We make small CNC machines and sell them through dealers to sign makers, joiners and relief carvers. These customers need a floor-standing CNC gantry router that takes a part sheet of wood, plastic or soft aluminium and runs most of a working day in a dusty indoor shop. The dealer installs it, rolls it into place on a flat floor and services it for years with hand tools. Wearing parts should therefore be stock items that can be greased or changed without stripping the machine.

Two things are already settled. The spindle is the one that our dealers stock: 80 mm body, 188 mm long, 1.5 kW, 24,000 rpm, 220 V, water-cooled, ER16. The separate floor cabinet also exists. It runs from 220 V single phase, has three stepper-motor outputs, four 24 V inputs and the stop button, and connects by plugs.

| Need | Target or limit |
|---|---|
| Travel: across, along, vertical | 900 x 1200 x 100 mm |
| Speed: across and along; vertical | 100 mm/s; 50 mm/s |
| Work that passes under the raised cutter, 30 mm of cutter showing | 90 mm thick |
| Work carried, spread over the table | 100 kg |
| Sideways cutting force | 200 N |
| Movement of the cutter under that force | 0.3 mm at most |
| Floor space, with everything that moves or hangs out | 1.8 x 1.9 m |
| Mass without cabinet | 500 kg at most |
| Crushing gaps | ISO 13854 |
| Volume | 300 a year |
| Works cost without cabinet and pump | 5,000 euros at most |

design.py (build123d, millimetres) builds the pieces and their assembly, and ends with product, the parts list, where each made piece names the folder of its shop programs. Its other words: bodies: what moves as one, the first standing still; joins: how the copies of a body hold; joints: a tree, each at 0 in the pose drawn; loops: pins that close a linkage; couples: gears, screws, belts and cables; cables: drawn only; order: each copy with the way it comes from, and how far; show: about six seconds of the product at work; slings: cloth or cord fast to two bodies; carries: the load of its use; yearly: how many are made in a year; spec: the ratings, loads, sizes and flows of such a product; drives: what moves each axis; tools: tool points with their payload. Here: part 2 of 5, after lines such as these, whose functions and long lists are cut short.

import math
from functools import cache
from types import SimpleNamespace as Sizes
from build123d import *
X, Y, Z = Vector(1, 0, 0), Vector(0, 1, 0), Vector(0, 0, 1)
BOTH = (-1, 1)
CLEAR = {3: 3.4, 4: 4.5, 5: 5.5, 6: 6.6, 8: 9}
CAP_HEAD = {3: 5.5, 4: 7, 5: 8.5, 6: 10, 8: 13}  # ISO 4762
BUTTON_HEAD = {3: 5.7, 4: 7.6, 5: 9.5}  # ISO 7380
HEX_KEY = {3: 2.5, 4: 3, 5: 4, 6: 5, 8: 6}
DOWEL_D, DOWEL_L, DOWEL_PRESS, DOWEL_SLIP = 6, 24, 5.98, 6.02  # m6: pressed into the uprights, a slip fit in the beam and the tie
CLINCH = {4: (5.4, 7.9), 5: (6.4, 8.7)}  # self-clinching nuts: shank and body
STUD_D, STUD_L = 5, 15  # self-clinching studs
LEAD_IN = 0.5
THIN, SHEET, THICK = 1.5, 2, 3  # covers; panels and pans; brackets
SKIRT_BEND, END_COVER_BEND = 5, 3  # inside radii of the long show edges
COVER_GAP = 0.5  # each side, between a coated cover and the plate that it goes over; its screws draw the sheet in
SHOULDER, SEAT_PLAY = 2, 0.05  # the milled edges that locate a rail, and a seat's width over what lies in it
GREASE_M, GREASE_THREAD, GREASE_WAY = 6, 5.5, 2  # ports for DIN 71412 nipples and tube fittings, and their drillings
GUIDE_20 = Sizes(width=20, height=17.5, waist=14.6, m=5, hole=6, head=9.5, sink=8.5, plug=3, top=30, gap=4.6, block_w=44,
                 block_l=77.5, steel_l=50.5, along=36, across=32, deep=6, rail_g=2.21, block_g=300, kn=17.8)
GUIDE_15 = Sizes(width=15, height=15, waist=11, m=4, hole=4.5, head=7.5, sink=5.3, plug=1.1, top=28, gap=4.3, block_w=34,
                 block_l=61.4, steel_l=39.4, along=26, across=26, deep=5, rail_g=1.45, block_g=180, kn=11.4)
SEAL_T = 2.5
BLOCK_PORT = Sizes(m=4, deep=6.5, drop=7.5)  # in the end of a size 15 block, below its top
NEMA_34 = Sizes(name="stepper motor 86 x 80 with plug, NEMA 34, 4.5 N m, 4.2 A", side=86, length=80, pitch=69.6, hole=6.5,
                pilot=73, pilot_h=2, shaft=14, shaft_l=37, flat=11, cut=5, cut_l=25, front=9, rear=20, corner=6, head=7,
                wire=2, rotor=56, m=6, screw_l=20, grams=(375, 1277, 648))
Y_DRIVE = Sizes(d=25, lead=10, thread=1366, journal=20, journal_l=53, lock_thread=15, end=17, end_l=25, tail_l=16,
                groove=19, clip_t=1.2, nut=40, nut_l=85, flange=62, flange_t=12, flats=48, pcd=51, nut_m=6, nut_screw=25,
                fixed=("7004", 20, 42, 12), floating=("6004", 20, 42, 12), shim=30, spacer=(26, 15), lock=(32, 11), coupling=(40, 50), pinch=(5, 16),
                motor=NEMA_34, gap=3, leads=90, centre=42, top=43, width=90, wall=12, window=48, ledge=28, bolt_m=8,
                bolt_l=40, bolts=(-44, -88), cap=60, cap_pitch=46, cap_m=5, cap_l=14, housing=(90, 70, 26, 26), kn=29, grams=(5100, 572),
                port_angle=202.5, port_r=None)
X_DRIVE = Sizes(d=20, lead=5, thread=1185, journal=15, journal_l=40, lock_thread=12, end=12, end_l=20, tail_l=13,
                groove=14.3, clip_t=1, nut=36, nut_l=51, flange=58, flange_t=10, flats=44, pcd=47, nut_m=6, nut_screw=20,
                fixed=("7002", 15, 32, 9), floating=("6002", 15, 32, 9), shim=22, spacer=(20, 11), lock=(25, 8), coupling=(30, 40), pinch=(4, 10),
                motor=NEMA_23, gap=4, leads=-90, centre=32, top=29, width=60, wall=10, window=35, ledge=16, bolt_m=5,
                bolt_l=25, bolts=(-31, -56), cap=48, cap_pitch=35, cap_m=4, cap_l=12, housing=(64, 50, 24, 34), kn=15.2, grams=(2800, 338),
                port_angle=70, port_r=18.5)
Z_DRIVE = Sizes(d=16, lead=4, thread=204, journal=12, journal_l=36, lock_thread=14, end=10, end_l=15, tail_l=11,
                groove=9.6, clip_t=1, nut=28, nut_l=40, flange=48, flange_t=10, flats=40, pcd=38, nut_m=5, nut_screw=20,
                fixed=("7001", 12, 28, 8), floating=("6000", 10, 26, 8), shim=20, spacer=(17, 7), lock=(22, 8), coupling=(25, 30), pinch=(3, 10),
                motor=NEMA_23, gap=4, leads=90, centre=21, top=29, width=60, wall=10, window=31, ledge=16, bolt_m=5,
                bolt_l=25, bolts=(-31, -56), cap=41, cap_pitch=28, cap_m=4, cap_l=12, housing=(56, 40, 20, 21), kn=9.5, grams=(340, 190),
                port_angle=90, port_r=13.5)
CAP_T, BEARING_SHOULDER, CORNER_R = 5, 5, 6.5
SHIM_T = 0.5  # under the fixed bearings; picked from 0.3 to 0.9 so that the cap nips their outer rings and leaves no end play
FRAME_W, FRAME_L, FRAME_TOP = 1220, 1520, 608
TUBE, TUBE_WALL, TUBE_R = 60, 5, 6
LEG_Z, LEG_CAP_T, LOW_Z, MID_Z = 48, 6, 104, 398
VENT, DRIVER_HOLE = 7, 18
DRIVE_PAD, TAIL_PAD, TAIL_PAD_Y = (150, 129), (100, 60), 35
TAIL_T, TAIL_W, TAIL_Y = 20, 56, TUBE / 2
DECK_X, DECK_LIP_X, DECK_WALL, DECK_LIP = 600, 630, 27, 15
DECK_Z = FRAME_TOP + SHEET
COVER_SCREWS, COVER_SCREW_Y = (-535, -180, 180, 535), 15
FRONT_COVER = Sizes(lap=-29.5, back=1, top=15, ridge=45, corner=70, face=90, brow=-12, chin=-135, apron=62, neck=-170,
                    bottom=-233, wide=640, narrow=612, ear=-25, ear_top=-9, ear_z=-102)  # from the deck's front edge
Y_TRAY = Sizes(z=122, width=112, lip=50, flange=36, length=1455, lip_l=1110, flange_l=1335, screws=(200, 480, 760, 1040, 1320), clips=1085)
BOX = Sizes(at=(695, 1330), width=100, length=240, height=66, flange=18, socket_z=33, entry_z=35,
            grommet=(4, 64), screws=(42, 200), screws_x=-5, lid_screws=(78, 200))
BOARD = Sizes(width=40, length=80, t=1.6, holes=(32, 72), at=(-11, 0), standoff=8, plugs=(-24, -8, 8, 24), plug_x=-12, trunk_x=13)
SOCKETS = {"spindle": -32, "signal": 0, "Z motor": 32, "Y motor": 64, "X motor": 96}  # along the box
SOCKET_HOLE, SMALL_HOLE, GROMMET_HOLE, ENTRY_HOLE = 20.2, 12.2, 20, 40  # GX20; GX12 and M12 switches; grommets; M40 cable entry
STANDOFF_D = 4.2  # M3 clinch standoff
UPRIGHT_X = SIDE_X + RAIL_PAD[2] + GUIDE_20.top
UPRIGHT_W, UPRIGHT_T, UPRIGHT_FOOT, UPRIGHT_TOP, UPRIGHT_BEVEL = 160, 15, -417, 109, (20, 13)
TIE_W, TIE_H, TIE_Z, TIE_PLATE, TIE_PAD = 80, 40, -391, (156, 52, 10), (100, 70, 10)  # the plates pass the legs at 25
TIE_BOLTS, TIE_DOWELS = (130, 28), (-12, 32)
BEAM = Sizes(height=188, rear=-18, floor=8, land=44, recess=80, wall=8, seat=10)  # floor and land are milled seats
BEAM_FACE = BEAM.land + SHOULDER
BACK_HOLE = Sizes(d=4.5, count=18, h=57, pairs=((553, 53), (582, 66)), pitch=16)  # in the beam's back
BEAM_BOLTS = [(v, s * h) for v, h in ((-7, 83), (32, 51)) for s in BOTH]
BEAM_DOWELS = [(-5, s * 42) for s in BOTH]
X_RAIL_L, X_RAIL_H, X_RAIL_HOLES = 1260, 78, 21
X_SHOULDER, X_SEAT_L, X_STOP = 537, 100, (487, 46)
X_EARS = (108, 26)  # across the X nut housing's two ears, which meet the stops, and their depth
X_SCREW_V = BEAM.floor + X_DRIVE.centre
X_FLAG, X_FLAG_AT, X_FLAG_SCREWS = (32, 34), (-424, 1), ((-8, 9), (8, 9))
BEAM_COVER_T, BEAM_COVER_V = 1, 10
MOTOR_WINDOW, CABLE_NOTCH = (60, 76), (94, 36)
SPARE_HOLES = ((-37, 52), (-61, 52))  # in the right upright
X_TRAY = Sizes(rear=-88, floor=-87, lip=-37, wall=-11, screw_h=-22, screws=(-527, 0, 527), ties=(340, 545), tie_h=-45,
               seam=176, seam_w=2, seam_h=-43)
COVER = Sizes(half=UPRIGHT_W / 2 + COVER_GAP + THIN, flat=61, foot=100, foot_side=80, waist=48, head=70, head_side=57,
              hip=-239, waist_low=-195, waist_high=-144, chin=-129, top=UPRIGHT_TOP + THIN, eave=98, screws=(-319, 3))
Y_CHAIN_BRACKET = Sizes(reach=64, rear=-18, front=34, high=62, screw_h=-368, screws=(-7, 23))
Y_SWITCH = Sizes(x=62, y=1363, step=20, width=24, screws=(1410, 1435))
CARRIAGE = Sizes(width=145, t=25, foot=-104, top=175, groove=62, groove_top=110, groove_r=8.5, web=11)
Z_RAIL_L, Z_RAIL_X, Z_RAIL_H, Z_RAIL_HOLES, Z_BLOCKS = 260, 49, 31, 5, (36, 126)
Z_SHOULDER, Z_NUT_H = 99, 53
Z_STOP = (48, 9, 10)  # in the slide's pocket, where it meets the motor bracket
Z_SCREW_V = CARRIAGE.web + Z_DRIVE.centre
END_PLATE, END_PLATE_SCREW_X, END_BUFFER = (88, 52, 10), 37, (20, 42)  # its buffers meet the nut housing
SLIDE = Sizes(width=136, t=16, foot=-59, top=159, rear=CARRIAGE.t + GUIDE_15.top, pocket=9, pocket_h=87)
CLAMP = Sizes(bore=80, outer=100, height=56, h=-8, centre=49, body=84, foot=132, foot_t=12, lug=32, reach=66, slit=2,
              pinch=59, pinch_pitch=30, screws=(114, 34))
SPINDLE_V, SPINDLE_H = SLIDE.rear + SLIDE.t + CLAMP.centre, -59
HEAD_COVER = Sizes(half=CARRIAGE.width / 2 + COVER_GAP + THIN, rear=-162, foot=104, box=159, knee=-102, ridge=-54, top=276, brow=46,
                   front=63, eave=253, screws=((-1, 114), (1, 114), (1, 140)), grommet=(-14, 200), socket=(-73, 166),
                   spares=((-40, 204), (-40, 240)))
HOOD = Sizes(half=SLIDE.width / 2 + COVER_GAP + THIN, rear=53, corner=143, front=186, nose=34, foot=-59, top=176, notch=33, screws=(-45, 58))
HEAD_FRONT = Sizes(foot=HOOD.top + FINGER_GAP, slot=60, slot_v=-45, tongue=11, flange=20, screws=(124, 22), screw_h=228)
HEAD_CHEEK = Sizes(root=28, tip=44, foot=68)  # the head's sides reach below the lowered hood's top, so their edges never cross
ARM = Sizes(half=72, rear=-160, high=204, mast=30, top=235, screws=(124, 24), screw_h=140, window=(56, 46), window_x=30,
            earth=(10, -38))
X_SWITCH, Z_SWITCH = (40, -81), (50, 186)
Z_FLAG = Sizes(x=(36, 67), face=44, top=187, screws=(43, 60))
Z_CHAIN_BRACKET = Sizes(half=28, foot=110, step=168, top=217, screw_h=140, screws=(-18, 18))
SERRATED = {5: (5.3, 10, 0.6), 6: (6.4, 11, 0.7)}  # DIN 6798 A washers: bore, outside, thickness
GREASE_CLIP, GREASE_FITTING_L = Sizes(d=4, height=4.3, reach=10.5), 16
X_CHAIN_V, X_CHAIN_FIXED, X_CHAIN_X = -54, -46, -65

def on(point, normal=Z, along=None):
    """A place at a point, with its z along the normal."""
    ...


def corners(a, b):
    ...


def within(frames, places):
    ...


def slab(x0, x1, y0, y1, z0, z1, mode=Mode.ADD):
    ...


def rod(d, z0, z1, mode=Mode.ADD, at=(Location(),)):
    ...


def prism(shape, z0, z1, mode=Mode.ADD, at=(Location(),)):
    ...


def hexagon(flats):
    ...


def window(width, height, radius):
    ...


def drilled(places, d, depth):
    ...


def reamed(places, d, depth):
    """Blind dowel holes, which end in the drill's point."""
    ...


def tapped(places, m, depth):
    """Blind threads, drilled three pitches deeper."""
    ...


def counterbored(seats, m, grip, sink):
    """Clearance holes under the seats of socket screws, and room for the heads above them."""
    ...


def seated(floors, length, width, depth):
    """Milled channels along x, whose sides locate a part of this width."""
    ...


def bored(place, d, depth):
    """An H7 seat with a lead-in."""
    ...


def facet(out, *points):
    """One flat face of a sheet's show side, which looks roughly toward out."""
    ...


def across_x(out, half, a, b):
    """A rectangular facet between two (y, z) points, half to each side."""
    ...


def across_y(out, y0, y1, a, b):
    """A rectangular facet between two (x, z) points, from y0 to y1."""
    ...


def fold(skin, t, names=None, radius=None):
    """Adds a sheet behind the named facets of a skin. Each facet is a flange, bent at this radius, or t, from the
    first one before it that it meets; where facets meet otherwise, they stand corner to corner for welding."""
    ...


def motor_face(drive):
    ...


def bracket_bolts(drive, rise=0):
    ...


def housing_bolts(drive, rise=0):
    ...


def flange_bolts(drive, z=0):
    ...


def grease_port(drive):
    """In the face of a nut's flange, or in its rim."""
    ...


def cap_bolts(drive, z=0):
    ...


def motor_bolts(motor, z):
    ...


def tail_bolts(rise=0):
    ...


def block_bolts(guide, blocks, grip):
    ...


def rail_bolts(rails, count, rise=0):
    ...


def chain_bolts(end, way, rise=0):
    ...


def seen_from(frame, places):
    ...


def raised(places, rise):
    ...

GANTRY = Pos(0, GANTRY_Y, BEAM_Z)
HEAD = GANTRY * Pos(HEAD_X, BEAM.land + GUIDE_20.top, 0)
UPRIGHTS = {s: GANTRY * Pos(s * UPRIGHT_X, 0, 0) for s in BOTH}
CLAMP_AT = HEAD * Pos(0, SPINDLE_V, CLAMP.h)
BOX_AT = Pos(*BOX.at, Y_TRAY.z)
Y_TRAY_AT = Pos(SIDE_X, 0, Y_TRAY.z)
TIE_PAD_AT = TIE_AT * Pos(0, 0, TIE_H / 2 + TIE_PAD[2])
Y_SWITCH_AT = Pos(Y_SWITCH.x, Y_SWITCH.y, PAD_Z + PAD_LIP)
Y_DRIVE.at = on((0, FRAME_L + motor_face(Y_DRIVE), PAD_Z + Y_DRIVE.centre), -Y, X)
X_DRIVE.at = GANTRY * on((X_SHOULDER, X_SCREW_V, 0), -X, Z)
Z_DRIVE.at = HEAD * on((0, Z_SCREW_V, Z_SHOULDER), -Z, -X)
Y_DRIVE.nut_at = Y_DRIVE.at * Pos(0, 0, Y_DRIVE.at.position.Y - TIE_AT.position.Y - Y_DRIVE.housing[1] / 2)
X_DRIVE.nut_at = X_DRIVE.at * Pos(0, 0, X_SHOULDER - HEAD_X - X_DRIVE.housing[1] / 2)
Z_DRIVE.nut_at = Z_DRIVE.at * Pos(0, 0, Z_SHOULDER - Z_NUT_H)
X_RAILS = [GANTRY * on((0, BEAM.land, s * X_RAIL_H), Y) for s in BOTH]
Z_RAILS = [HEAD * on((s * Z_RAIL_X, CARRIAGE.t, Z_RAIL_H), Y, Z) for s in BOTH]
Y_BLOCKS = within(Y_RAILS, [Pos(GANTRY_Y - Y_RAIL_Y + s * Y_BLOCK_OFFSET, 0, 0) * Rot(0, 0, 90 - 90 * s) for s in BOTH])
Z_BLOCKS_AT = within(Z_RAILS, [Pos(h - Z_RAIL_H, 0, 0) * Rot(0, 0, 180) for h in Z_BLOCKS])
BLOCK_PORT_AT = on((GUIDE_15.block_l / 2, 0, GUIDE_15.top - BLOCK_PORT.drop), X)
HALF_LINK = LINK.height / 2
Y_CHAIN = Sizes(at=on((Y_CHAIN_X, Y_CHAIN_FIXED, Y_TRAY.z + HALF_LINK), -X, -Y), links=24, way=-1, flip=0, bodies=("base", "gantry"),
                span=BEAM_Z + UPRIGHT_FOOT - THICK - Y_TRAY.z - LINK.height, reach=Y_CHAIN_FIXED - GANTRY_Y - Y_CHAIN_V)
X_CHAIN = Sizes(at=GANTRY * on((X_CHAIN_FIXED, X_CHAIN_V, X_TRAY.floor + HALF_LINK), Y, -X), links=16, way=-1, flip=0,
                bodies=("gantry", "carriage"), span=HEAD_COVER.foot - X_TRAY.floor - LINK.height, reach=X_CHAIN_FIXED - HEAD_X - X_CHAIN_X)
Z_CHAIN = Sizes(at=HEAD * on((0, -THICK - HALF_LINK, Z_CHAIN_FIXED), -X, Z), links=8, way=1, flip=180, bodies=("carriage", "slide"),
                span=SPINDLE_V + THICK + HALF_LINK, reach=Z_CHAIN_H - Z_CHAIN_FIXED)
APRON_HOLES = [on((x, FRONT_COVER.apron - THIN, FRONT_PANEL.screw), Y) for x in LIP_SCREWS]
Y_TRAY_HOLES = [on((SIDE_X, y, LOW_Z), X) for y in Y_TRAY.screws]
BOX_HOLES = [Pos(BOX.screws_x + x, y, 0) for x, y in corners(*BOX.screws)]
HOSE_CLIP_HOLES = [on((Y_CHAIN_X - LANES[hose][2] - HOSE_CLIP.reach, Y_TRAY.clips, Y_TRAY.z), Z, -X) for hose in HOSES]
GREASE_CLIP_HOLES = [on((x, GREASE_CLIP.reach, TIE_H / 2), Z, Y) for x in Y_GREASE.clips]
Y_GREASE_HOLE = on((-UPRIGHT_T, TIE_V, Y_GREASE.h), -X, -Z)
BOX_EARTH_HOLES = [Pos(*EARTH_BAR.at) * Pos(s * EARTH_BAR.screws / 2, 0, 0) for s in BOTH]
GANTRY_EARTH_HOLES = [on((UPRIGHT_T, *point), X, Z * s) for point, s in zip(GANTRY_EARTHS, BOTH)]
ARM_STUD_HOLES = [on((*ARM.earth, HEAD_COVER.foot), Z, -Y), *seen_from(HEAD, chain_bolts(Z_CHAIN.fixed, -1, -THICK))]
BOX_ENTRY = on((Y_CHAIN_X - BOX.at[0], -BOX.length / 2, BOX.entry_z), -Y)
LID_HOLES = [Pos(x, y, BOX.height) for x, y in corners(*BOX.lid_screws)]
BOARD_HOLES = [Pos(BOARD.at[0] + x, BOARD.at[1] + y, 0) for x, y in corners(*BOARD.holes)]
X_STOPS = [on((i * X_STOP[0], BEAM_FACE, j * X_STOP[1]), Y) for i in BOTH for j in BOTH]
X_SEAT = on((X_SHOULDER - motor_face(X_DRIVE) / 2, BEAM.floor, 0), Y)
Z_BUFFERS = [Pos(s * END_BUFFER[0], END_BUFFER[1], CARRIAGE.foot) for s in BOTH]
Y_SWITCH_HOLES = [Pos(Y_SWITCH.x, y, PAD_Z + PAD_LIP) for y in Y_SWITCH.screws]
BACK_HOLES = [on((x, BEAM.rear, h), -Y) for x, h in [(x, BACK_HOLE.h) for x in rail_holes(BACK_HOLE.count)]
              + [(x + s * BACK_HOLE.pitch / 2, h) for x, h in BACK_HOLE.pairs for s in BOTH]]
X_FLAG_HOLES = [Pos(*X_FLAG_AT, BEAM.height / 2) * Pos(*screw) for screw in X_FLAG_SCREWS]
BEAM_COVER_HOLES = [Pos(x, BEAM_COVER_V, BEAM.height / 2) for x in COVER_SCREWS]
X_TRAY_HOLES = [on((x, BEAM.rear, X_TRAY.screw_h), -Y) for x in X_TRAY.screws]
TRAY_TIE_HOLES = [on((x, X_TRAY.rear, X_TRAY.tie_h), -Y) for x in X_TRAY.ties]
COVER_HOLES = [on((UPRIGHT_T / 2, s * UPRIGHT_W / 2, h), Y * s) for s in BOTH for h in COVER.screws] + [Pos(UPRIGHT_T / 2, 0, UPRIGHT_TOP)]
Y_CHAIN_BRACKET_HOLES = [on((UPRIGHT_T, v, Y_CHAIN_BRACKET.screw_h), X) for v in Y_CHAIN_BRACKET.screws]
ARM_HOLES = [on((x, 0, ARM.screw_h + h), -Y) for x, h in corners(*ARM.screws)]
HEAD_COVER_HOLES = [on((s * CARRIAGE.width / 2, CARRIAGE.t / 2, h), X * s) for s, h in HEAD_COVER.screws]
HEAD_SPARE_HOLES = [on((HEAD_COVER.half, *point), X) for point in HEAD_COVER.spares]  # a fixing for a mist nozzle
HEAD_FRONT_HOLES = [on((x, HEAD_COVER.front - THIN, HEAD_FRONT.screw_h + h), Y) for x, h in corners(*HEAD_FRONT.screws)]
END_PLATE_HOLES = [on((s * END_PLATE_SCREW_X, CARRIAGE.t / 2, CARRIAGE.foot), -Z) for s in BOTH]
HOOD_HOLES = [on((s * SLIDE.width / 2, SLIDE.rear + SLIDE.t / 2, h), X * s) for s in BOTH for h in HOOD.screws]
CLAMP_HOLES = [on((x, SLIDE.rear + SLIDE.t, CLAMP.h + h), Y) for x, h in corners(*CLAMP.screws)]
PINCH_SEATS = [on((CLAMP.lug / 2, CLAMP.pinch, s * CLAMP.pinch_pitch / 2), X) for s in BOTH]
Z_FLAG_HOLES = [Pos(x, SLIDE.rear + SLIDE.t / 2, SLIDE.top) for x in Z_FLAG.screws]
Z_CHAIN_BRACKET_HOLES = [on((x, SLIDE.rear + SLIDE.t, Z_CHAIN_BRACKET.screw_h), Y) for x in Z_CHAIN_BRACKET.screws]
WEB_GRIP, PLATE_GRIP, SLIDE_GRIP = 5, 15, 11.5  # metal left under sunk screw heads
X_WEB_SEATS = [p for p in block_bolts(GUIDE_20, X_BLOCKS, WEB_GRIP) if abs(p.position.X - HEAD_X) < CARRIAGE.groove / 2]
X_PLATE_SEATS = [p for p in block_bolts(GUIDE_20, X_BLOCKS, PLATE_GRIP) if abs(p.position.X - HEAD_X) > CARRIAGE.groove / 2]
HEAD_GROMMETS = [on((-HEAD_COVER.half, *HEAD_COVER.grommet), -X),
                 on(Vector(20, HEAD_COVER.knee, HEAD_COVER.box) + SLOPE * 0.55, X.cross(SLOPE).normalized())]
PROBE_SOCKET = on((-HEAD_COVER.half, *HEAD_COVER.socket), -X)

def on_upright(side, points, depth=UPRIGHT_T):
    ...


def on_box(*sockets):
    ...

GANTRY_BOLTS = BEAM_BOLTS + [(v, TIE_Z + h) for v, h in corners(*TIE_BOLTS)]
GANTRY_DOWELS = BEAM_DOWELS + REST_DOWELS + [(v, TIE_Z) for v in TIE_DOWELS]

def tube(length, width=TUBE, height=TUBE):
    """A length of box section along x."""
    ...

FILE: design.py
def front_cover_skin():
    """A nose with bevelled corners over the Y motor, and a narrower apron under it."""
    c = FRONT_COVER
    corner_z = c.top + (c.brow - c.top) * (c.corner - c.ridge) / (c.face - c.ridge)
    brow = [(c.wide, c.ridge, c.top), (c.wide, c.corner, corner_z), (c.narrow, c.face, c.brow)]
    skin = {
        "face": across_x(Y, c.narrow, (c.face, c.brow), (c.face, c.chin)),
        "brow": facet(Z, *brow, *[(-x, y, z) for x, y, z in brow[::-1]]),
        "top": across_x(Z, c.wide, (c.back, c.top), (c.ridge, c.top)),
        "step": across_x(-Y, DECK_X - 2 * SHEET, (c.back, THIN), (c.back, c.top)),
        "lap": across_x(Z, DECK_X - 2 * SHEET, (c.lap, THIN), (c.back, THIN)),
        "chin": across_x(Y, c.narrow, (c.face, c.chin), (c.apron, c.neck)),
        "apron": across_x(Y, c.narrow, (c.apron, c.neck), (c.apron, c.bottom)),
    }
    for s in BOTH:
        wide, narrow = s * c.wide, s * c.narrow
        side = [(c.back, c.top), (c.ridge, c.top), (c.corner, corner_z), (c.corner, c.chin), (c.back, c.chin)]
        cheek = [(c.back, c.chin), (c.face, c.chin), (c.apron, c.neck), (c.apron, c.bottom), (c.back, c.bottom)]
        skin["side", s] = facet(X * s, *[(wide, *p) for p in side])
        skin["bevel", s] = facet(Y, (wide, c.corner, corner_z), (narrow, c.face, c.brow), (narrow, c.face, c.chin), (wide, c.corner, c.chin))
        skin["return", s] = facet(-Y, (wide, c.back, 0), (narrow, c.back, 0), (narrow, c.back, c.chin), (wide, c.back, c.chin))
        skin["ear", s] = across_y(X * s, c.ear, c.back, (narrow, c.ear_top), (narrow, c.ear_z))
        skin["soffit", s] = facet(-Z, (wide, c.back, c.chin), (wide, c.corner, c.chin), (narrow, c.face, c.chin), (narrow, c.back, c.chin))
        skin["cheek", s] = facet(X * s, *[(narrow, *p) for p in cheek])
    return skin


def make_front_cover():
    with BuildPart() as cover:
        fold(front_cover_skin(), THIN, ["face", "brow", "top", "step", "lap", "chin", "apron"], END_COVER_BEND)
        drilled([Pos(x, -COVER_SCREW_Y, THIN) for x in COVER_SCREWS], CLEAR[5], THIN)
        drilled(within([Pos(0, 0, LEG_Z - DECK_Z)], raised(APRON_HOLES, THIN)), CLEAR[5], THIN)
    return cover.part


def make_front_corner(side):
    with BuildPart() as corner:
        fold(front_cover_skin(), THIN, [("side", side), ("bevel", side), ("return", side), ("ear", side)])
    return corner.part


def make_front_cheek(side):
    with BuildPart() as cheek:
        fold(front_cover_skin(), THIN, [("cheek", side), ("soffit", side)])
    return cheek.part


def make_y_tray():
    c = Y_TRAY
    with BuildPart() as tray:
        fold({"floor": across_y(Z, 0, c.length, (0, 0), (c.width, 0)),
              "lip": across_y(-X, 0, c.lip_l, (c.width, 0), (c.width, c.lip)),
              "flange": across_y(-X, 0, c.flange_l, (0, 0), (0, -c.flange))}, THICK)
        drilled(seen_from(Y_TRAY_AT, raised(Y_TRAY_HOLES, THICK)), CLEAR[5], THICK)
        drilled(seen_from(Y_TRAY_AT, within([BOX_AT], BOX_HOLES + BOX_EARTH_HOLES) + HOSE_CLIP_HOLES + chain_bolts(Y_CHAIN.fixed, -1)), CLEAR[5], THICK)
        drilled(seen_from(Y_TRAY_AT, [BOX_AT * Pos(*BOX.grommet, 0)]), GROMMET_HOLE + 7, THICK)
    return tray.part


def make_connector_box():
    a, b, h = BOX.width / 2, BOX.length / 2, BOX.height
    skin = {"floor": across_y(-Z, -b, b, (-a, 0), (a, 0)), "end": across_x(-Y, a - 2 * SHEET, (-b, 0), (-b, h - 0.5))}
    for s in BOTH:
        skin["wall", s] = across_y(X * s, -b, b, (s * a, 0), (s * a, h))
        skin["flange", s] = across_y(Z, 3 - b, b - 3, (s * a, h), (s * (a - BOX.flange), h))
    with BuildPart() as box:
        fold(skin, SHEET)
        drilled(on_box(*SOCKETS), SOCKET_HOLE, SHEET)
        drilled([BOX_ENTRY], ENTRY_HOLE, SHEET)
        drilled(raised(BOX_HOLES + BOX_EARTH_HOLES, SHEET), CLEAR[5], SHEET)
        drilled(raised(BOARD_HOLES, SHEET), STANDOFF_D, SHEET)
        drilled([Pos(*BOX.grommet, SHEET)], GROMMET_HOLE, SHEET)
        drilled(LID_HOLES, CLINCH[4][0], SHEET)
    return box.part


def make_box_lid():
    a, b, h = BOX.width / 2, BOX.length / 2 + SHEET + 0.5, BOX.height + SHEET
    with BuildPart() as lid:
        fold({"top": across_x(Z, a, (-b, h), (b, h)), "front": across_x(Y, a, (b, h), (b, 1))}, SHEET)
        drilled(raised(LID_HOLES, SHEET), CLEAR[4], SHEET)
    return lid.part


def make_junction_board():
    with BuildPart() as board:
        Box(BOARD.width, BOARD.length, BOARD.t, align=(Align.CENTER, Align.CENTER, Align.MIN))
        drilled([Pos(x, y, BOARD.t) for x, y in corners(*BOARD.holes)], 3.2, BOARD.t)
    return board.part


def make_y_switch_bracket():
    c = Y_SWITCH
    knee, high = FRAME_L - DRIVE_PAD[1] - c.y, c.step + THICK
    with BuildPart() as bracket:
        fold({"foot": across_x(Z, c.width / 2, (knee, THICK), (c.screws[1] - c.y + 12, THICK)),
              "web": across_x(Y, c.width / 2, (knee, THICK), (knee, high)),
              "arm": across_x(Z, c.width / 2, (knee, high), (-14, high))}, THICK)
        drilled([Pos(0, 0, high)], SMALL_HOLE, THICK)
        prism(window(CLEAR[5], 11, 2.7), 0, THICK, Mode.SUBTRACT, seen_from(Y_SWITCH_AT, Y_SWITCH_HOLES))  # slots set the home point
    return bracket.part


# ================================================================ gantry
def make_upright(side):
    half, (bevel_v, bevel_h) = UPRIGHT_W / 2, UPRIGHT_BEVEL
    edge = [(half, UPRIGHT_FOOT), (half, UPRIGHT_TOP - bevel_h), (half - bevel_v, UPRIGHT_TOP)]
    with BuildPart() as upright:
        with BuildSketch(Plane.YZ):
            Polygon(*edge, *[(-v, h) for v, h in edge[::-1]], align=None)
        extrude(amount=UPRIGHT_T, dir=X * side)
        blocks = [b for b in Y_BLOCKS if b.position.X * side > 0]
        drilled(seen_from(UPRIGHTS[side], block_bolts(GUIDE_20, blocks, UPRIGHT_T)), CLEAR[5], UPRIGHT_T)
        drilled(on_upright(side, GANTRY_BOLTS), CLEAR[8], UPRIGHT_T)
        drilled(on_upright(side, GANTRY_DOWELS), DOWEL_PRESS, UPRIGHT_T)
        tapped(within([Rot(0, 0, 90 - 90 * side)], COVER_HOLES), 5, 10)
    return upright.part


def make_left_upright():
    with BuildPart() as upright:
        add(make_upright(-1))
        bored(on((0, X_SCREW_V, 0), X), X_DRIVE.floating[2], UPRIGHT_T)  # the X screw's floating bearing
        drilled([Y_GREASE_HOLE], GREASE_M, UPRIGHT_T)  # M6
    return upright.part


def make_right_upright():
    with BuildPart() as upright:
        add(make_upright(1))
        prism(window(*MOTOR_WINDOW, CORNER_R), -UPRIGHT_T, 0, Mode.SUBTRACT, on_upright(1, [(X_SCREW_V, 0)]))
        prism(window(*CABLE_NOTCH, CORNER_R), -UPRIGHT_T, 0, Mode.SUBTRACT, on_upright(1, [(-UPRIGHT_W / 2, X_TRAY.floor + HALF_LINK)]))
        drilled(Y_CHAIN_BRACKET_HOLES + GANTRY_EARTH_HOLES, 5, UPRIGHT_T)  # M5
        drilled(on_upright(1, SPARE_HOLES), CLEAR[5], UPRIGHT_T)
    return upright.part


def make_cross_tie():
    with BuildPart() as tie:
        add(tube(2 * (UPRIGHT_X - TIE_PLATE[2]), TIE_W, TIE_H))
        drilled([on((0, 0, -TIE_H / 2), -Z)], VENT, TUBE_WALL)
        drilled(GREASE_CLIP_HOLES, 5, TUBE_WALL)  # M5
    return tie.part


def make_tie_plate():
    with BuildPart() as plate:
        Box(*TIE_PLATE, align=(Align.CENTER, Align.CENTER, Align.MAX))
        drilled([Pos(v, h, 0) for v, h in corners(*TIE_BOLTS)], 8, TIE_PLATE[2])  # M8
        drilled([Pos(v, 0, 0) for v in TIE_DOWELS], DOWEL_SLIP, TIE_PLATE[2])
    return plate.part


def make_nut_pad():
    with BuildPart() as pad:
        Box(*TIE_PAD, align=(Align.CENTER, Align.CENTER, Align.MAX))
        bolts = within([Y_DRIVE.nut_at], housing_bolts(Y_DRIVE, -sum(Y_DRIVE.housing[2:])))
        drilled(seen_from(TIE_PAD_AT, bolts), 8, TIE_PAD[2])  # M8
    return pad.part


def beam_section():
    """Three chambers, two lands for the rails, and a recess for the screw."""
    b, top, recess = BEAM, BEAM.height / 2, BEAM.recess / 2
    edge = [(b.floor + SHOULDER, recess), (BEAM_FACE, recess), (BEAM_FACE, top), (b.rear, top)]
    rear, front, low, high, boss = b.rear + b.wall, b.land - b.seat, recess + b.wall, top - b.wall, 11
    chamber = [(rear, low), (front - boss, low), (front - boss, low + boss), (front, low + boss),
               (front, high), (rear + boss, high), (rear + boss, high - boss), (rear, high - boss)]
    with BuildSketch() as section:
        Polygon(*edge, *[(v, -h) for v, h in edge[::-1]], align=None)
        Polygon(*chamber, align=None, mode=Mode.SUBTRACT)
        Polygon(*[(v, -h) for v, h in chamber[::-1]], align=None, mode=Mode.SUBTRACT)
        with Locations(((rear + b.floor - b.seat) / 2, 0)):
            Rectangle(b.floor - b.seat - rear, b.recess - b.wall, mode=Mode.SUBTRACT)
        fillet([v for wire in section.face().inner_wires() for v in wire.vertices()], 2)
    return section.sketch


def make_beam():
    """The seats of both rails and of the screw's bracket are milled in one set-up."""
    with BuildPart() as beam:
        extrude(Plane.YZ * beam_section(), amount=UPRIGHT_X, both=True)
        seated(seen_from(GANTRY, X_RAILS), 2 * UPRIGHT_X, GUIDE_20.width, SHOULDER)
        prism(window(X_SEAT_L, X_DRIVE.width + SEAT_PLAY, CORNER_R), 0, SHOULDER, Mode.SUBTRACT, [X_SEAT])
        drilled(BACK_HOLES, BACK_HOLE.d, BEAM.wall)
        drilled(seen_from(GANTRY, rail_bolts(X_RAILS, X_RAIL_HOLES) + within([X_DRIVE.at], bracket_bolts(X_DRIVE))), 5, BEAM.seat)  # M5
        drilled(X_TRAY_HOLES, 5, BEAM.wall)  # M5
        drilled(X_FLAG_HOLES + BEAM_COVER_HOLES, 4, BEAM.wall)  # M4
        tapped(X_STOPS, 6, 12)
        for s in BOTH:
            tapped(on_upright(s, BEAM_BOLTS, UPRIGHT_X), 8, 18)
            reamed(on_upright(s, BEAM_DOWELS, UPRIGHT_X), DOWEL_SLIP, 12)
    return beam.part


def make_beam_cover():
    """Clads the back and the top of the beam; of aluminium, so that the X switch sees only its flag."""
    t, half = BEAM_COVER_T, UPRIGHT_X - 1
    corner = (BEAM.rear - t, BEAM.height / 2 + t)
    with BuildPart() as cover:
        fold({"back": across_x(-Y, half, corner, (corner[0], X_TRAY.wall + 0.5)),
              "top": across_x(Z, half, corner, (BEAM_FACE, corner[1]))}, t)
        drilled(raised(BACK_HOLES, t), BACK_HOLE.d, t)
        drilled(raised(BEAM_COVER_HOLES + X_FLAG_HOLES, t), CLEAR[4], t)
    return cover.part


def upright_cover_skin():
    """A deep foot and a shallower head, both with bevelled corners, and a waist between them."""
    c = COVER
    hip_side = c.hip + (c.waist_low - c.hip) * (c.foot - c.foot_side) / (c.foot - c.waist)
    chin_side = c.chin + (c.waist_high - c.chin) * (c.head - c.head_side) / (c.head - c.waist)
    foot = [(c.foot, c.flat, UPRIGHT_FOOT), (c.foot, c.flat, c.hip)]
    foot_side = [(c.foot_side, c.half, UPRIGHT_FOOT), (c.foot_side, c.half, hip_side)]
    waist = [(c.waist, c.half, c.waist_low), (c.waist, c.half, c.waist_high)]
    head = [(c.head, c.flat, c.chin), (c.head, c.flat, c.top)]
    head_side = [(c.head_side, c.half, chin_side), (c.head_side, c.half, c.eave)]
    ridge, eave = (0, c.flat, c.top), (0, c.half, c.eave)
    middle = {"foot": (X, foot), "hip": (X, [foot[1], foot_side[1], waist[0]]), "waist": (X, waist),
              "chin": (X, [waist[1], head_side[0], head[0]]), "head": (X, head), "top": (Z, [head[1], ridge])}
    flank = {"side": [(0, c.half, UPRIGHT_FOOT), *foot_side, *waist, *head_side, eave], "foot bevel": foot + foot_side[::-1],
             "head bevel": head + head_side[::-1], "top bevel": [head[1], ridge, eave, head_side[1]]}
    skin = {name: facet(out, *half, *[(u, -v, h) for u, v, h in half[::-1]]) for name, (out, half) in middle.items()}
    skin.update({(name, s): facet(Y * s, *[(u, s * v, h) for u, v, h in points]) for name, points in flank.items() for s in BOTH})
    return skin


def make_upright_cover():
    with BuildPart() as cover:
        fold(upright_cover_skin(), THIN, ["head", "top", "chin", "waist", "hip", "foot"])
        drilled(raised(COVER_HOLES[-1:], THIN), CLEAR[5], THIN)
    return cover.part


def make_cover_flank(side):
    with BuildPart() as flank:
        fold(upright_cover_skin(), THIN, [(name, side) for name in ("side", "foot bevel", "head bevel", "top bevel")])
        drilled([p for p in raised(COVER_HOLES, COVER_GAP + THIN) if p.position.Y * side > 0], CLEAR[5], THIN)
    return flank.part


def make_x_tray():
    c, half = X_TRAY, UPRIGHT_X - 1
    lip, wall = c.rear + SHEET, BEAM.rear - SHEET
    with BuildPart() as tray:
        fold({"floor": across_x(Z, half, (lip, c.floor), (wall, c.floor)),
              "lip": across_x(Y, half, (lip, c.floor), (lip, c.lip)),
              "wall": across_x(-Y, half, (wall, c.floor), (wall, c.wall))}, SHEET)
        slab(c.seam - c.seam_w / 2, c.seam + c.seam_w / 2, wall, BEAM.rear, c.seam_h, c.wall, Mode.SUBTRACT)
        drilled(raised(X_TRAY_HOLES, SHEET), CLEAR[5], SHEET)
        drilled(TRAY_TIE_HOLES + seen_from(GANTRY, chain_bolts(X_CHAIN.fixed, -1)), CLEAR[5], SHEET)
    return tray.part


def make_y_chain_bracket():
    c, heel = Y_CHAIN_BRACKET, UPRIGHT_T + THICK
    with BuildPart() as bracket:
        fold({"shelf": across_y(Z, c.rear, c.front, (heel, UPRIGHT_FOOT), (UPRIGHT_T + c.reach, UPRIGHT_FOOT)),
              "leg": across_y(X, c.rear, c.front, (heel, UPRIGHT_FOOT), (heel, UPRIGHT_FOOT + c.high))}, THICK)
        drilled(raised(Y_CHAIN_BRACKET_HOLES, THICK), CLEAR[5], THICK)
        drilled(seen_from(UPRIGHTS[1], chain_bolts(Y_CHAIN.moving, 1)), CLEAR[5], THICK)
    return bracket.part


def make_x_flag():
    with BuildPart() as flag:
        prism(window(*X_FLAG, 2), 0, SHEET)
        drilled([Pos(*screw, SHEET) for screw in X_FLAG_SCREWS], CLEAR[4], SHEET)
    return flag.part


# ================================================================ made parts of the three drives
def make_motor_bracket(drive):
    """Holds the fixed bearings and the motor in line, with the coupling in a window between them."""
    d, motor, face = drive, drive.motor, motor_face(drive)
    _, _, seat, width = d.fixed
    half, inner, outer = d.width / 2, -2 * width - BEARING_SHOULDER, face + d.wall
    with BuildPart() as bracket:
        slab(-half, half, -d.centre, d.top, inner, 0)
        slab(-half, half, -d.centre, d.ledge - d.centre, outer, inner)
        slab(-half, half, -max(d.centre, math.ceil(motor.pitch / 2 + motor.m)), d.top, face, outer)
        prism(window(d.window, inner - outer, CORNER_R), 0, d.ledge, Mode.SUBTRACT, [on((0, -d.centre, (inner + outer) / 2), Y)])
        drilled(bracket_bolts(d, d.ledge), CLEAR[d.bolt_m], d.ledge)
        bored(Location(), seat, 2 * width + SHIM_T)
        drilled([Location()], seat - 6, -inner)
        tapped(cap_bolts(d), d.cap_m, d.cap_l - CAP_T + 2)
        bored(on((0, 0, face), -Z), motor.pilot + 0.1, motor.pilot_h + 1)  # NEMA pilot
        drilled([on((0, 0, face), -Z)], d.coupling[0] + 4, d.wall + CORNER_R)
        tapped(motor_bolts(motor, face), motor.m, d.wall + 1)
    return bracket.part


def make_bearing_cap(drive):
    with BuildPart() as cap:
        prism(window(drive.cap, drive.cap, 5), 0, CAP_T)
        drilled([Pos(0, 0, CAP_T)], drive.fixed[2] - 6, CAP_T)
        drilled(cap_bolts(drive, CAP_T), CLEAR[drive.cap_m], CAP_T)
    return cap.part


def make_spacer(drive):
    d, length = drive.spacer
    with BuildPart() as spacer:
        rod(d, 0, length)
        rod(drive.journal + 0.1, 0, length, Mode.SUBTRACT)
    return spacer.part


def make_nut_housing(drive):
    width, length, below, above = drive.housing
    with BuildPart() as housing:
        slab(-width / 2, width / 2, -below, above, 0, length)
        if drive is X_DRIVE:
            slab(-X_EARS[0] / 2, X_EARS[0] / 2, above - X_EARS[1], above, 0, length)
        bored(on((0, 0, 0), -Z), drive.nut, length)
        tapped(flange_bolts(drive), drive.nut_m, drive.nut_screw - drive.flange_t + 2)
        if drive is Y_DRIVE:  # bolted down through its height
            drilled(housing_bolts(drive), CLEAR[8], below + above)
        else:
            tapped(housing_bolts(drive), 5, 10.5)
    return housing.part


def make_tail_support():
    d = Y_DRIVE
    with BuildPart() as support:
        slab(-d.width / 2, d.width / 2, -d.centre, d.ledge - d.centre, -TAIL_T / 2, TAIL_T / 2)
        slab(-TAIL_W / 2, TAIL_W / 2, -d.centre, TAIL_W / 2, -TAIL_T / 2, TAIL_T / 2)
        bored(on((0, 0, -TAIL_T / 2), -Z), d.floating[2], TAIL_T)
        drilled(tail_bolts(d.ledge), CLEAR[8], d.ledge)
    return support.part


# ================================================================ head
def make_carriage():
    """The rails lie against the sides of its raised middle; the groove narrows to a seat for the motor bracket."""
    c, inner, face = CARRIAGE, Z_RAIL_X - GUIDE_15.width / 2, CARRIAGE.t + SHOULDER
    with BuildPart() as plate:
        slab(-c.width / 2, c.width / 2, 0, c.t, c.foot, c.top)
        slab(-inner, inner, c.t, face, c.foot, c.top)
        prism(window(c.groove, 2 * (c.groove_top - c.foot), c.groove_r), c.web, face, Mode.SUBTRACT, [on((0, 0, c.foot), Y)])
        seated([on((0, c.web, c.top), Y, Z)], 2 * (c.top - Z_SHOULDER), Z_DRIVE.width, face)
        notch = on((0, 0, c.top), Y)  # the motor bracket's lip hangs in it
        prism(window(c.groove + 2 * CORNER_R, 2 * Z_DRIVE.wall, CORNER_R), 0, face, Mode.SUBTRACT, [notch])
        counterbored(seen_from(HEAD, X_WEB_SEATS + within([X_DRIVE.nut_at], housing_bolts(X_DRIVE, WEB_GRIP))), 5, WEB_GRIP, c.t)
        counterbored(seen_from(HEAD, X_PLATE_SEATS), 5, PLATE_GRIP, c.t)
        tapped(seen_from(HEAD, rail_bolts(Z_RAILS, Z_RAIL_HOLES)), 4, 8)
        drilled(seen_from(HEAD, within([Z_DRIVE.at], bracket_bolts(Z_DRIVE))), 5, c.web)  # M5
        tapped(ARM_HOLES + HEAD_COVER_HOLES + END_PLATE_HOLES, 5, 12)
    return plate.part


def make_end_plate():
    width, depth, t = END_PLATE
    frame = Pos(0, 0, CARRIAGE.foot)
    with BuildPart() as plate:
        slab(-width / 2, width / 2, 0, depth, -t, 0)
        bored(Pos(0, Z_SCREW_V, 0), Z_DRIVE.floating[2], t)
        drilled(seen_from(frame, raised(END_PLATE_HOLES, t)), CLEAR[5], t)
        drilled(seen_from(frame, Z_BUFFERS), 4, t)  # M4
    return plate.part


def make_slide():
    c = SLIDE
    with BuildPart() as plate:
        slab(-c.width / 2, c.width / 2, c.rear, c.rear + c.t, c.foot, c.top)
        prism(window(CARRIAGE.groove, 2 * (c.top - c.pocket_h), CORNER_R), 0, c.pocket, Mode.SUBTRACT, [on((0, c.rear, c.top), Y)])
        counterbored(seen_from(HEAD, block_bolts(GUIDE_15, Z_BLOCKS_AT, SLIDE_GRIP)), 4, SLIDE_GRIP, c.t)
        counterbored(seen_from(HEAD, within([Z_DRIVE.nut_at], housing_bolts(Z_DRIVE, WEB_GRIP))), 5, WEB_GRIP, c.t)
        drilled(CLAMP_HOLES, 6, c.t)  # M6
        drilled(Z_CHAIN_BRACKET_HOLES, 5, c.t)  # M5
        tapped(HOOD_HOLES, 5, 10)
        tapped(Z_FLAG_HOLES, 4, 8)
    return plate.part


def clamp_outline():
    c = CLAMP
    with BuildSketch() as outline:
        Circle(c.outer / 2)
        with Locations((0, -c.centre)):
            Rectangle(c.body, c.centre, align=(Align.CENTER, Align.MIN))
            Rectangle(c.foot, c.foot_t, align=(Align.CENTER, Align.MIN))
            Rectangle(c.foot, c.foot_t, align=(Align.CENTER, Align.MAX), mode=Mode.SUBTRACT)
        Rectangle(c.lug, c.reach, align=(Align.CENTER, Align.MIN))
        fillet([v for v in outline.vertices() if abs(v.X) < c.outer / 2 - 1 and 1 - c.centre < v.Y < c.outer / 2], CORNER_R)
    return outline.sketch


def make_spindle_clamp():
    c = CLAMP
    with BuildPart() as clamp:
        extrude(clamp_outline(), amount=c.height / 2, both=True)
        bored(Pos(0, 0, c.height / 2), c.bore, c.height)
        slab(-c.slit / 2, c.slit / 2, 0, c.reach, -c.height, c.height, Mode.SUBTRACT)
        drilled(PINCH_SEATS, CLEAR[6], c.lug / 2)
        drilled(PINCH_SEATS, 6, c.lug)  # M6 beyond the slit
        drilled(seen_from(CLAMP_AT, within([HEAD], raised(CLAMP_HOLES, c.foot_t))), CLEAR[6], c.foot_t)
    return clamp.part


def make_chain_arm():
    """Reaches over the beam to the X chain, and stands up as a mast for the Z chain."""
    c, foot = ARM, HEAD_COVER.foot
    edge = [(c.half, foot), (c.half, c.high), (c.mast, c.high), (c.mast, c.top)]
    with BuildPart() as arm:
        fold({"shelf": across_x(-Z, c.half, (c.rear, foot), (0, foot)),
              "mast": facet(Y, *[(x, 0, h) for x, h in edge], *[(-x, 0, h) for x, h in edge[::-1]])}, THICK)
        drilled(raised(ARM_HOLES, THICK), CLEAR[5], THICK)
        drilled(seen_from(HEAD, chain_bolts(X_CHAIN.moving, 1)), CLEAR[5], THICK)
        drilled(raised(ARM_STUD_HOLES, THICK), STUD_D, THICK)
        drilled([on((*X_SWITCH, foot), -Z), on((Z_SWITCH[0], 0, Z_SWITCH[1]), Y)], SMALL_HOLE, THICK)
        prism(window(*c.window, 5), 0, THICK, Mode.SUBTRACT, [Pos(c.window_x, X_CHAIN_V - BEAM.land - GUIDE_20.top, foot)])
    return arm.part

def head_cover_skin():
    c = HEAD_COVER
    low, front = c.foot + 1, c.front - THIN  # clear of the X chain; behind the front plate
    line = [(c.rear, low), (c.rear, c.box), (c.knee, c.box), (c.ridge, c.top), (c.brow - 2, c.top), (front, c.eave - 1),
            (front, HEAD_CHEEK.foot), (HEAD_CHEEK.tip, HEAD_CHEEK.foot), (HEAD_CHEEK.root, low)]
    faces = {"rear": -Y, "box": Z, "slope": -Y, "top": Z}
    edge = c.half - HEAD_FRONT.flange
    flange = [(c.half, HEAD_FRONT.foot), (c.half, c.eave - 4), (edge, c.eave - 4), (edge, HEAD_FRONT.foot)]
    skin = {name: across_x(out, c.half, a, b) for (name, out), a, b in zip(faces.items(), line, line[1:])}
    for s in BOTH:
        skin["side", s] = facet(X * s, *[(s * c.half, *p) for p in line])
        skin["flange", s] = facet(Y, *[(s * x, front, h) for x, h in flange])
    return skin


def make_head_cover():
    with BuildPart() as cover:
        fold(head_cover_skin(), THIN, ["slope", "box", "rear", "top"])
        slot = window(HEAD_FRONT.slot, 2 * (HEAD_COVER.brow - HEAD_FRONT.slot_v), 2)  # open to the front, to lift off past the Z chain
        prism(slot, -THIN, 0, Mode.SUBTRACT, [Pos(0, HEAD_COVER.brow, HEAD_COVER.top)])
        drilled(HEAD_GROMMETS[1:], GROMMET_HOLE, THIN)
    return cover.part


def make_head_side(side):
    with BuildPart() as panel:
        fold(head_cover_skin(), THIN, [("side", side), ("flange", side)])
        drilled([p for p in HEAD_FRONT_HOLES if p.position.X * side > 0], CLINCH[4][0], THIN)
        drilled([p for p in raised(HEAD_COVER_HOLES, COVER_GAP + THIN) if p.position.X * side > 0], CLEAR[5], THIN)
        if side < 0:
            drilled(HEAD_GROMMETS[:1], GROMMET_HOLE, THIN)
            drilled([PROBE_SOCKET], SMALL_HOLE, THIN)
        else:
            drilled(HEAD_SPARE_HOLES, CLINCH[4][0], THIN)
    return panel.part


def make_head_front():
    """Comes off to reach the Z motor; its tongue closes the cover's slot in front of the Z chain."""
    c = HEAD_COVER
    with BuildPart() as plate:
        fold({"front": across_x(Y, c.half, (c.front, HEAD_FRONT.foot), (c.front, c.eave)),
              "brow": across_x(Y, c.half, (c.front, c.eave), (c.brow, c.top)),
              "tongue": across_x(Z, HEAD_FRONT.slot / 2 - 1, (c.brow, c.top), (HEAD_FRONT.tongue, c.top))}, THIN)
        drilled(raised(HEAD_FRONT_HOLES, THIN), CLEAR[4], THIN)
    return plate.part


def hood_skin():
    c = HOOD
    rim = [(c.notch, c.corner), (c.notch, c.rear), (c.half, c.rear), (c.half, c.corner), (c.nose, c.front)]
    skin = {"front": across_x(Y, c.nose, (c.front, c.foot), (c.front, c.top)),
            "top": facet(Z, *[(x, v, c.top) for x, v in rim], *[(-x, v, c.top) for x, v in rim[::-1]])}
    for s in BOTH:
        for name, a, b in (("bevel", rim[4], rim[3]), ("side", rim[3], rim[2])):
            skin[name, s] = facet(X * s, (s * a[0], a[1], c.foot), (s * b[0], b[1], c.foot), (s * b[0], b[1], c.top), (s * a[0], a[1], c.top))
    return skin


def make_spindle_hood():
    with BuildPart() as hood:
        fold(hood_skin(), THIN, ["front", *[(name, s) for s in BOTH for name in ("bevel", "side")]])
        drilled(raised(HOOD_HOLES, COVER_GAP + THIN), CLEAR[5], THIN)
    return hood.part


def make_hood_top():
    with BuildPart() as top:
        fold(hood_skin(), THIN, ["top"])
    return top.part


def make_z_chain_bracket():
    c, near, far = Z_CHAIN_BRACKET, SLIDE.rear + SLIDE.t + THICK, SPINDLE_V - HALF_LINK
    with BuildPart() as bracket:
        fold({"foot": across_x(Y, c.half, (near, c.foot), (near, c.step - THICK)),
              "step": across_x(-Z, c.half, (near, c.step - THICK), (far, c.step - THICK)),
              "head": across_x(Y, c.half, (far, c.step - THICK), (far, c.top))}, THICK)
        drilled(raised(Z_CHAIN_BRACKET_HOLES, THICK), CLEAR[5], THICK)
        drilled(seen_from(HEAD, chain_bolts(Z_CHAIN.moving, 1)), CLEAR[5], THICK)
    return bracket.part


def make_z_flag():
    c = Z_FLAG
    heel = [(x, c.face, SLIDE.top) for x in c.x]
    with BuildPart() as flag:
        fold({"vane": facet(-Y, *heel, *[(x, c.face, c.top) for x in c.x[::-1]]),
              "foot": facet(-Z, *heel, *[(x, SLIDE.rear + SLIDE.t, SLIDE.top) for x in c.x[::-1]])}, SHEET)
        drilled(raised(Z_FLAG_HOLES, SHEET), CLEAR[4], SHEET)
    return flag.part


# ================================================================ bought: fasteners
@cache
def make_cap_screw(m, length):
    with BuildPart() as screw:
        rod(m, -length, 0)
        rod(CAP_HEAD[m], 0, m)
        prism(hexagon(HEX_KEY[m]), 0.45 * m, m, Mode.SUBTRACT)
    return screw.part


@cache
def make_button_screw(m, length):
    r, h = BUTTON_HEAD[m] / 2, 0.55 * m
    with BuildPart() as screw:
        with BuildSketch(Plane.XZ):
            with BuildLine():
                Polyline((0.4 * m, h), (0, h), (0, -length), (m / 2, -length), (m / 2, 0), (r, 0), (r, 0.15 * h))
                RadiusArc((r, 0.15 * h), (0.4 * m, h), -1.2 * r)
            make_face()
        revolve(axis=Axis.Z)
        prism(hexagon(0.6 * m), 0.4 * h, h, Mode.SUBTRACT)
    return screw.part


def make_nut(m, flats, height):
    with BuildPart() as nut:
        prism(hexagon(flats), 0, height)
        rod(m, 0, height, Mode.SUBTRACT)
    return nut.part


@cache
def make_nylon_insert_nut():
    with BuildPart() as nut:
        prism(hexagon(8), 0, 4.7)
        rod(7.5, 0, 6.2)
        rod(5, 0, 6.2, Mode.SUBTRACT)
    return nut.part


def make_clinch_nut(m):
    shank, body = CLINCH[m]
    with BuildPart() as nut:
        rod(body, 0, 2)
        rod(shank, -0.9, 0)
        rod(m, -0.9, 2, Mode.SUBTRACT)
    return nut.part


def make_clinch_stud():
    with BuildPart() as stud:
        rod(STUD_D, 0, STUD_L)
        chamfer(stud.edges().sort_by(Axis.Z)[-1], 0.6)
    return stud.part


def make_ring(outer, bore, height):
    with BuildPart() as ring:
        rod(outer, 0, height)
        rod(bore, 0, height, Mode.SUBTRACT)
    return ring.part


@cache
def make_serrated_washer(m):
    bore, outer, t = SERRATED[m]
    with BuildPart() as washer:
        add(make_ring(outer, bore, t))
        with PolarLocations(outer / 2, 11):
            Box(2.4, 0.5, 2 * t, mode=Mode.SUBTRACT)
    return washer.part


def make_dowel():
    with BuildPart() as pin:
        rod(DOWEL_D, 0, DOWEL_L)
        chamfer(pin.edges().filter_by(GeomType.CIRCLE), 0.6)
    return pin.part


def make_rivet():
    with BuildPart() as rivet:
        rod(3, -3, 0)
        with Locations(Pos(0, 0, 0.9), on((0, 0, -3.9), -Z)):
            Cone(2.6, 1, 1.8)
    return rivet.part


def make_buffer(d, height, m, stud):
    with BuildPart() as buffer:
        rod(d, 0, height)
        fillet(buffer.edges().sort_by(Axis.Z)[-1], d / 10)
        rod(m, -stud, 0)
    return buffer.part


def make_z_stop():
    with BuildPart() as strip:
        Box(*Z_STOP, align=(Align.CENTER, Align.MAX, Align.MIN))
        fillet(strip.edges().filter_by(Axis.X).group_by(Axis.Z)[-1], 1)
    return strip.part


# ================================================================ bought: lubrication
def make_grease_nipple(m, stud, flats, body, rise=None, reach=None):
    """With a DIN 71412 head; that of an elbow points along x."""
    axis, tip = (Plane((0, 0, rise), x_dir=-Z, z_dir=-Y), reach) if rise else (Plane.XZ, body + 7.5)
    head = [(3, 7.5), (2.45, 6.1), (2.45, 4.7), (3.25, 3.7), (3.25, 2.6), (1.6, 0), (0, 0)]
    with BuildPart() as nipple:
        rod(m, -stud, 0)
        prism(hexagon(flats), 0, body, at=[Rot(0, 0, 30)])
        with BuildSketch(axis):
            Polygon((0, 0), (3, 0), *[(r, tip - back) for r, back in head], align=None)
        revolve(axis=Axis(axis.origin, axis.y_dir))
        rod(GREASE_WAY, -stud, (rise or 0) + GREASE_WAY, Mode.SUBTRACT)
        rod(GREASE_WAY - 0.5, 0, tip - 1, Mode.SUBTRACT, [on(axis.origin, axis.y_dir)])  # up to the ball that shuts it
    return nipple.part


def make_grease_fitting():
    with BuildPart() as fitting:
        rod(GREASE_M, -GREASE_THREAD, GREASE_FITTING_L)
        prism(hexagon(8), 0, 5)
        prism(hexagon(8), 8, GREASE_FITTING_L)  # cap nut
        rod(GREASE_WAY, -GREASE_THREAD, GREASE_FITTING_L, Mode.SUBTRACT)
    return fitting.part


# ================================================================ bought: guides
def rail_section(guide, play=0):
    w, n, h = guide.width / 2 + play, guide.waist / 2 + play, guide.height
    edge = [(w - LEAD_IN, 0), (w, LEAD_IN), (w, 0.45 * h), (n, 0.58 * h), (n, 0.68 * h), (w, 0.8 * h), (w, 0.95 * h + play), (w - 0.05 * h, h + play)]
    with BuildSketch(Plane.YZ) as section:
        Polygon(*edge, *[(-y, z) for y, z in edge[::-1]], align=None)
    return section.sketch


def make_rail(guide, length, holes):
    with BuildPart() as rail:
        extrude(rail_section(guide), amount=length / 2, both=True)
        mouths = rail_bolts([Location()], holes, guide.height)
        drilled(mouths, guide.hole, guide.height)
        drilled(mouths, guide.head, guide.sink)
    return rail.part


def make_rail_plug(guide):
    with BuildPart() as plug:
        rod(guide.head + 0.08, -guide.plug, 0)
    return plug.part


def make_block(guide):
    g, end = guide, guide.block_l / 2 - SEAL_T
    with BuildPart() as block:
        slab(-g.steel_l / 2, g.steel_l / 2, -g.block_w / 2, g.block_w / 2, g.gap, g.top)
        slab(-end, end, 0.5 - g.block_w / 2, g.block_w / 2 - 0.5, g.gap, g.top - 1)  # return caps
        extrude(rail_section(g, 0.05), amount=g.block_l, both=True, mode=Mode.SUBTRACT)
        drilled(block_bolts(g, [Location()], 0), g.m, g.deep)
        if g is GUIDE_15:
            drilled([BLOCK_PORT_AT], BLOCK_PORT.m, BLOCK_PORT.deep + 1)
    return block.part


def make_block_seals(guide):
    """The wipers at both ends of a block; a size 20 comes with a straight grease nipple, and a size 15 takes an elbow."""
    g, end = guide, guide.block_l / 2
    with BuildPart() as seals:
        for s in BOTH:
            slab(s * (end - SEAL_T), s * end, 0.5 - g.block_w / 2, g.block_w / 2 - 0.5, g.gap, g.top - 1)
        extrude(rail_section(g, 0.05), amount=g.block_l, both=True, mode=Mode.SUBTRACT)
        if g is GUIDE_15:
            drilled([BLOCK_PORT_AT], CLEAR[BLOCK_PORT.m], SEAL_T)
        else:
            rod(5, 0, 6, at=[on((end, 0, g.top - 6), X)])
    return seals.part


# ================================================================ bought: drives
def make_ball_screw(drive):
    d, (_, tail, _, tail_w) = drive, drive.floating
    with BuildPart() as screw:
        rod(d.d, 0, d.thread)
        rod(d.journal, -d.journal_l, 0)
        rod(d.end, -d.journal_l - d.end_l, -d.journal_l)
        rod(tail, d.thread, d.thread + d.tail_l)
        ends = screw.edges().filter_by(GeomType.CIRCLE).sort_by(Axis.Z)
        chamfer([ends[0], ends[-1]], LEAD_IN)
        with Locations((0, 0, d.thread + tail_w)):
            add(make_ring(tail + 1, d.groove, d.clip_t + 0.1), mode=Mode.SUBTRACT)  # DIN 471 groove
    return screw.part


def make_ball_nut(drive):
    d = drive
    with BuildPart() as nut:
        rod(d.flange, -d.flange_t, 0)
        slab(-d.flange, d.flange, -d.flats / 2, d.flats / 2, -d.flange_t, 0, Mode.INTERSECT)
        drilled(flange_bolts(d, -d.flange_t), CLEAR[d.nut_m], d.flange_t)
        rod(d.nut - 0.02, 0, d.nut_l - d.flange_t)  # g6
        chamfer(nut.edges().sort_by(Axis.Z)[-1], 0.8)
        rod(d.d, -d.flange_t, d.nut_l, Mode.SUBTRACT)
        drilled([grease_port(d)], GREASE_M, GREASE_THREAD + GREASE_WAY + 0.5)
        x, y, z = (grease_port(d) * Pos(0, 0, -GREASE_THREAD - GREASE_WAY / 2)).position
        rod(GREASE_WAY, 0, math.hypot(x, y), Mode.SUBTRACT, [on((0, 0, z), Vector(x, y, 0).normalized(), Z)])
    return nut.part


def race(bearing):
    _, bore, outer, _ = bearing
    return bore + 0.32 * (outer - bore)


def make_inner_ring(bearing):
    return make_ring(race(bearing), bearing[1], bearing[3])


def make_outer_ring(bearing):
    _, _, outer, width = bearing
    with BuildPart() as ring:
        add(make_ring(outer, race(bearing) + 0.1, width))
        for z in (0, width - 0.3):
            rod(outer - 4, z, z + 0.3, Mode.SUBTRACT)  # the seals lie below the faces
    return ring.part


def make_shim(drive):
    return make_ring(drive.fixed[2] - 0.2, drive.shim, SHIM_T)  # d12 outside


def make_lock_nut(drive):
    d, height = drive.lock
    with BuildPart() as nut:
        add(make_ring(d, drive.journal, height))
        with PolarLocations(d / 2, 4):
            Box(4, 4, 2 * height, mode=Mode.SUBTRACT)
    return nut.part


def make_circlip(drive):
    r = drive.groove / 2
    with BuildPart() as clip:
        with BuildSketch():
            with Locations((0, 0.4)):
                Circle(r + 1.8)
            with Locations((0, -r - 1.3)):
                RectangleRounded(9, 4.4, 1.5)
            Circle(r, mode=Mode.SUBTRACT)
            Rectangle(2, 2 * r, align=(Align.CENTER, Align.MAX), mode=Mode.SUBTRACT)
            with Locations(*[(s * 2.7, -r - 1.6) for s in BOTH]):
                Circle(0.8, mode=Mode.SUBTRACT)
        extrude(amount=drive.clip_t)
    return clip.part


def jaws(drive, starts, angle):
    """Sectors of a jaw coupling's middle part."""
    d, length = drive.coupling
    with BuildPart() as sectors:
        for start in starts:
            with Locations(Rot(0, 0, start) * Pos(0, 0, -length / 8)):
                add(Solid.make_cylinder(d / 2, length / 4, angle=angle))
        rod(drive.end + 4, -length, length, Mode.SUBTRACT)
    return sectors.part


def coupling_seats(drive):
    d, length = drive.coupling
    return [on((0.35 * d, d / 8, s * 0.35 * length), Y) for s in BOTH]


def make_coupling(drive):
    """Two slit hubs, each with two jaws and a clamping screw."""
    (d, length), motor = drive.coupling, drive.motor
    with BuildPart() as hubs:
        for s, bore in ((-1, motor.shaft), (1, drive.end)):
            rod(d, s * length / 8, s * length / 2)
            rod(bore, 0, s * length, Mode.SUBTRACT)
            slab(0, d, -0.5, 0.5, 0, s * length, Mode.SUBTRACT)
        m, seats = drive.pinch[0], coupling_seats(drive)
        counterbored(seats, m, d / 8, d)
        drilled(seats, m, d)
        add(jaws(drive, (15, 105, 195, 285), 60))
        if motor.cut < motor.shaft:
            slab(-motor.cut / 2, motor.cut / 2, 0, motor.shaft / 2 + 2.3, -length / 2, -length / 8, Mode.SUBTRACT)  # DIN 6885 keyway
    return hubs.part


def make_spider(drive):
    length = drive.coupling[1]
    with BuildPart() as spider:
        rod(drive.end + 4, -length / 8, length / 8)
        add(jaws(drive, (75, 165, 255, 345), 30))
        rod(drive.end + 1, -length, length, Mode.SUBTRACT)
    return spider.part


def make_motor_key():
    m = NEMA_34
    with BuildPart() as key:
        slab(-m.cut / 2, m.cut / 2, m.flat - m.shaft / 2, m.flat - m.shaft / 2 + m.cut, m.shaft_l - m.cut_l, m.shaft_l - m.cut_l + 20)
    return key.part


def motor_section(motor):
    with BuildSketch() as section:
        Rectangle(motor.side, motor.side)
        with PolarLocations(motor.pitch / math.sqrt(2), 4, start_angle=45):  # room for the screw heads
            Circle(motor.head, mode=Mode.SUBTRACT)
            Rectangle(motor.side, 2 * motor.head, align=(Align.MIN, Align.CENTER), mode=Mode.SUBTRACT)
    return section.sketch


def lead_exit(motor):
    return on((0, -motor.side / 2, 0.6 * motor.rear - motor.length), -Y)
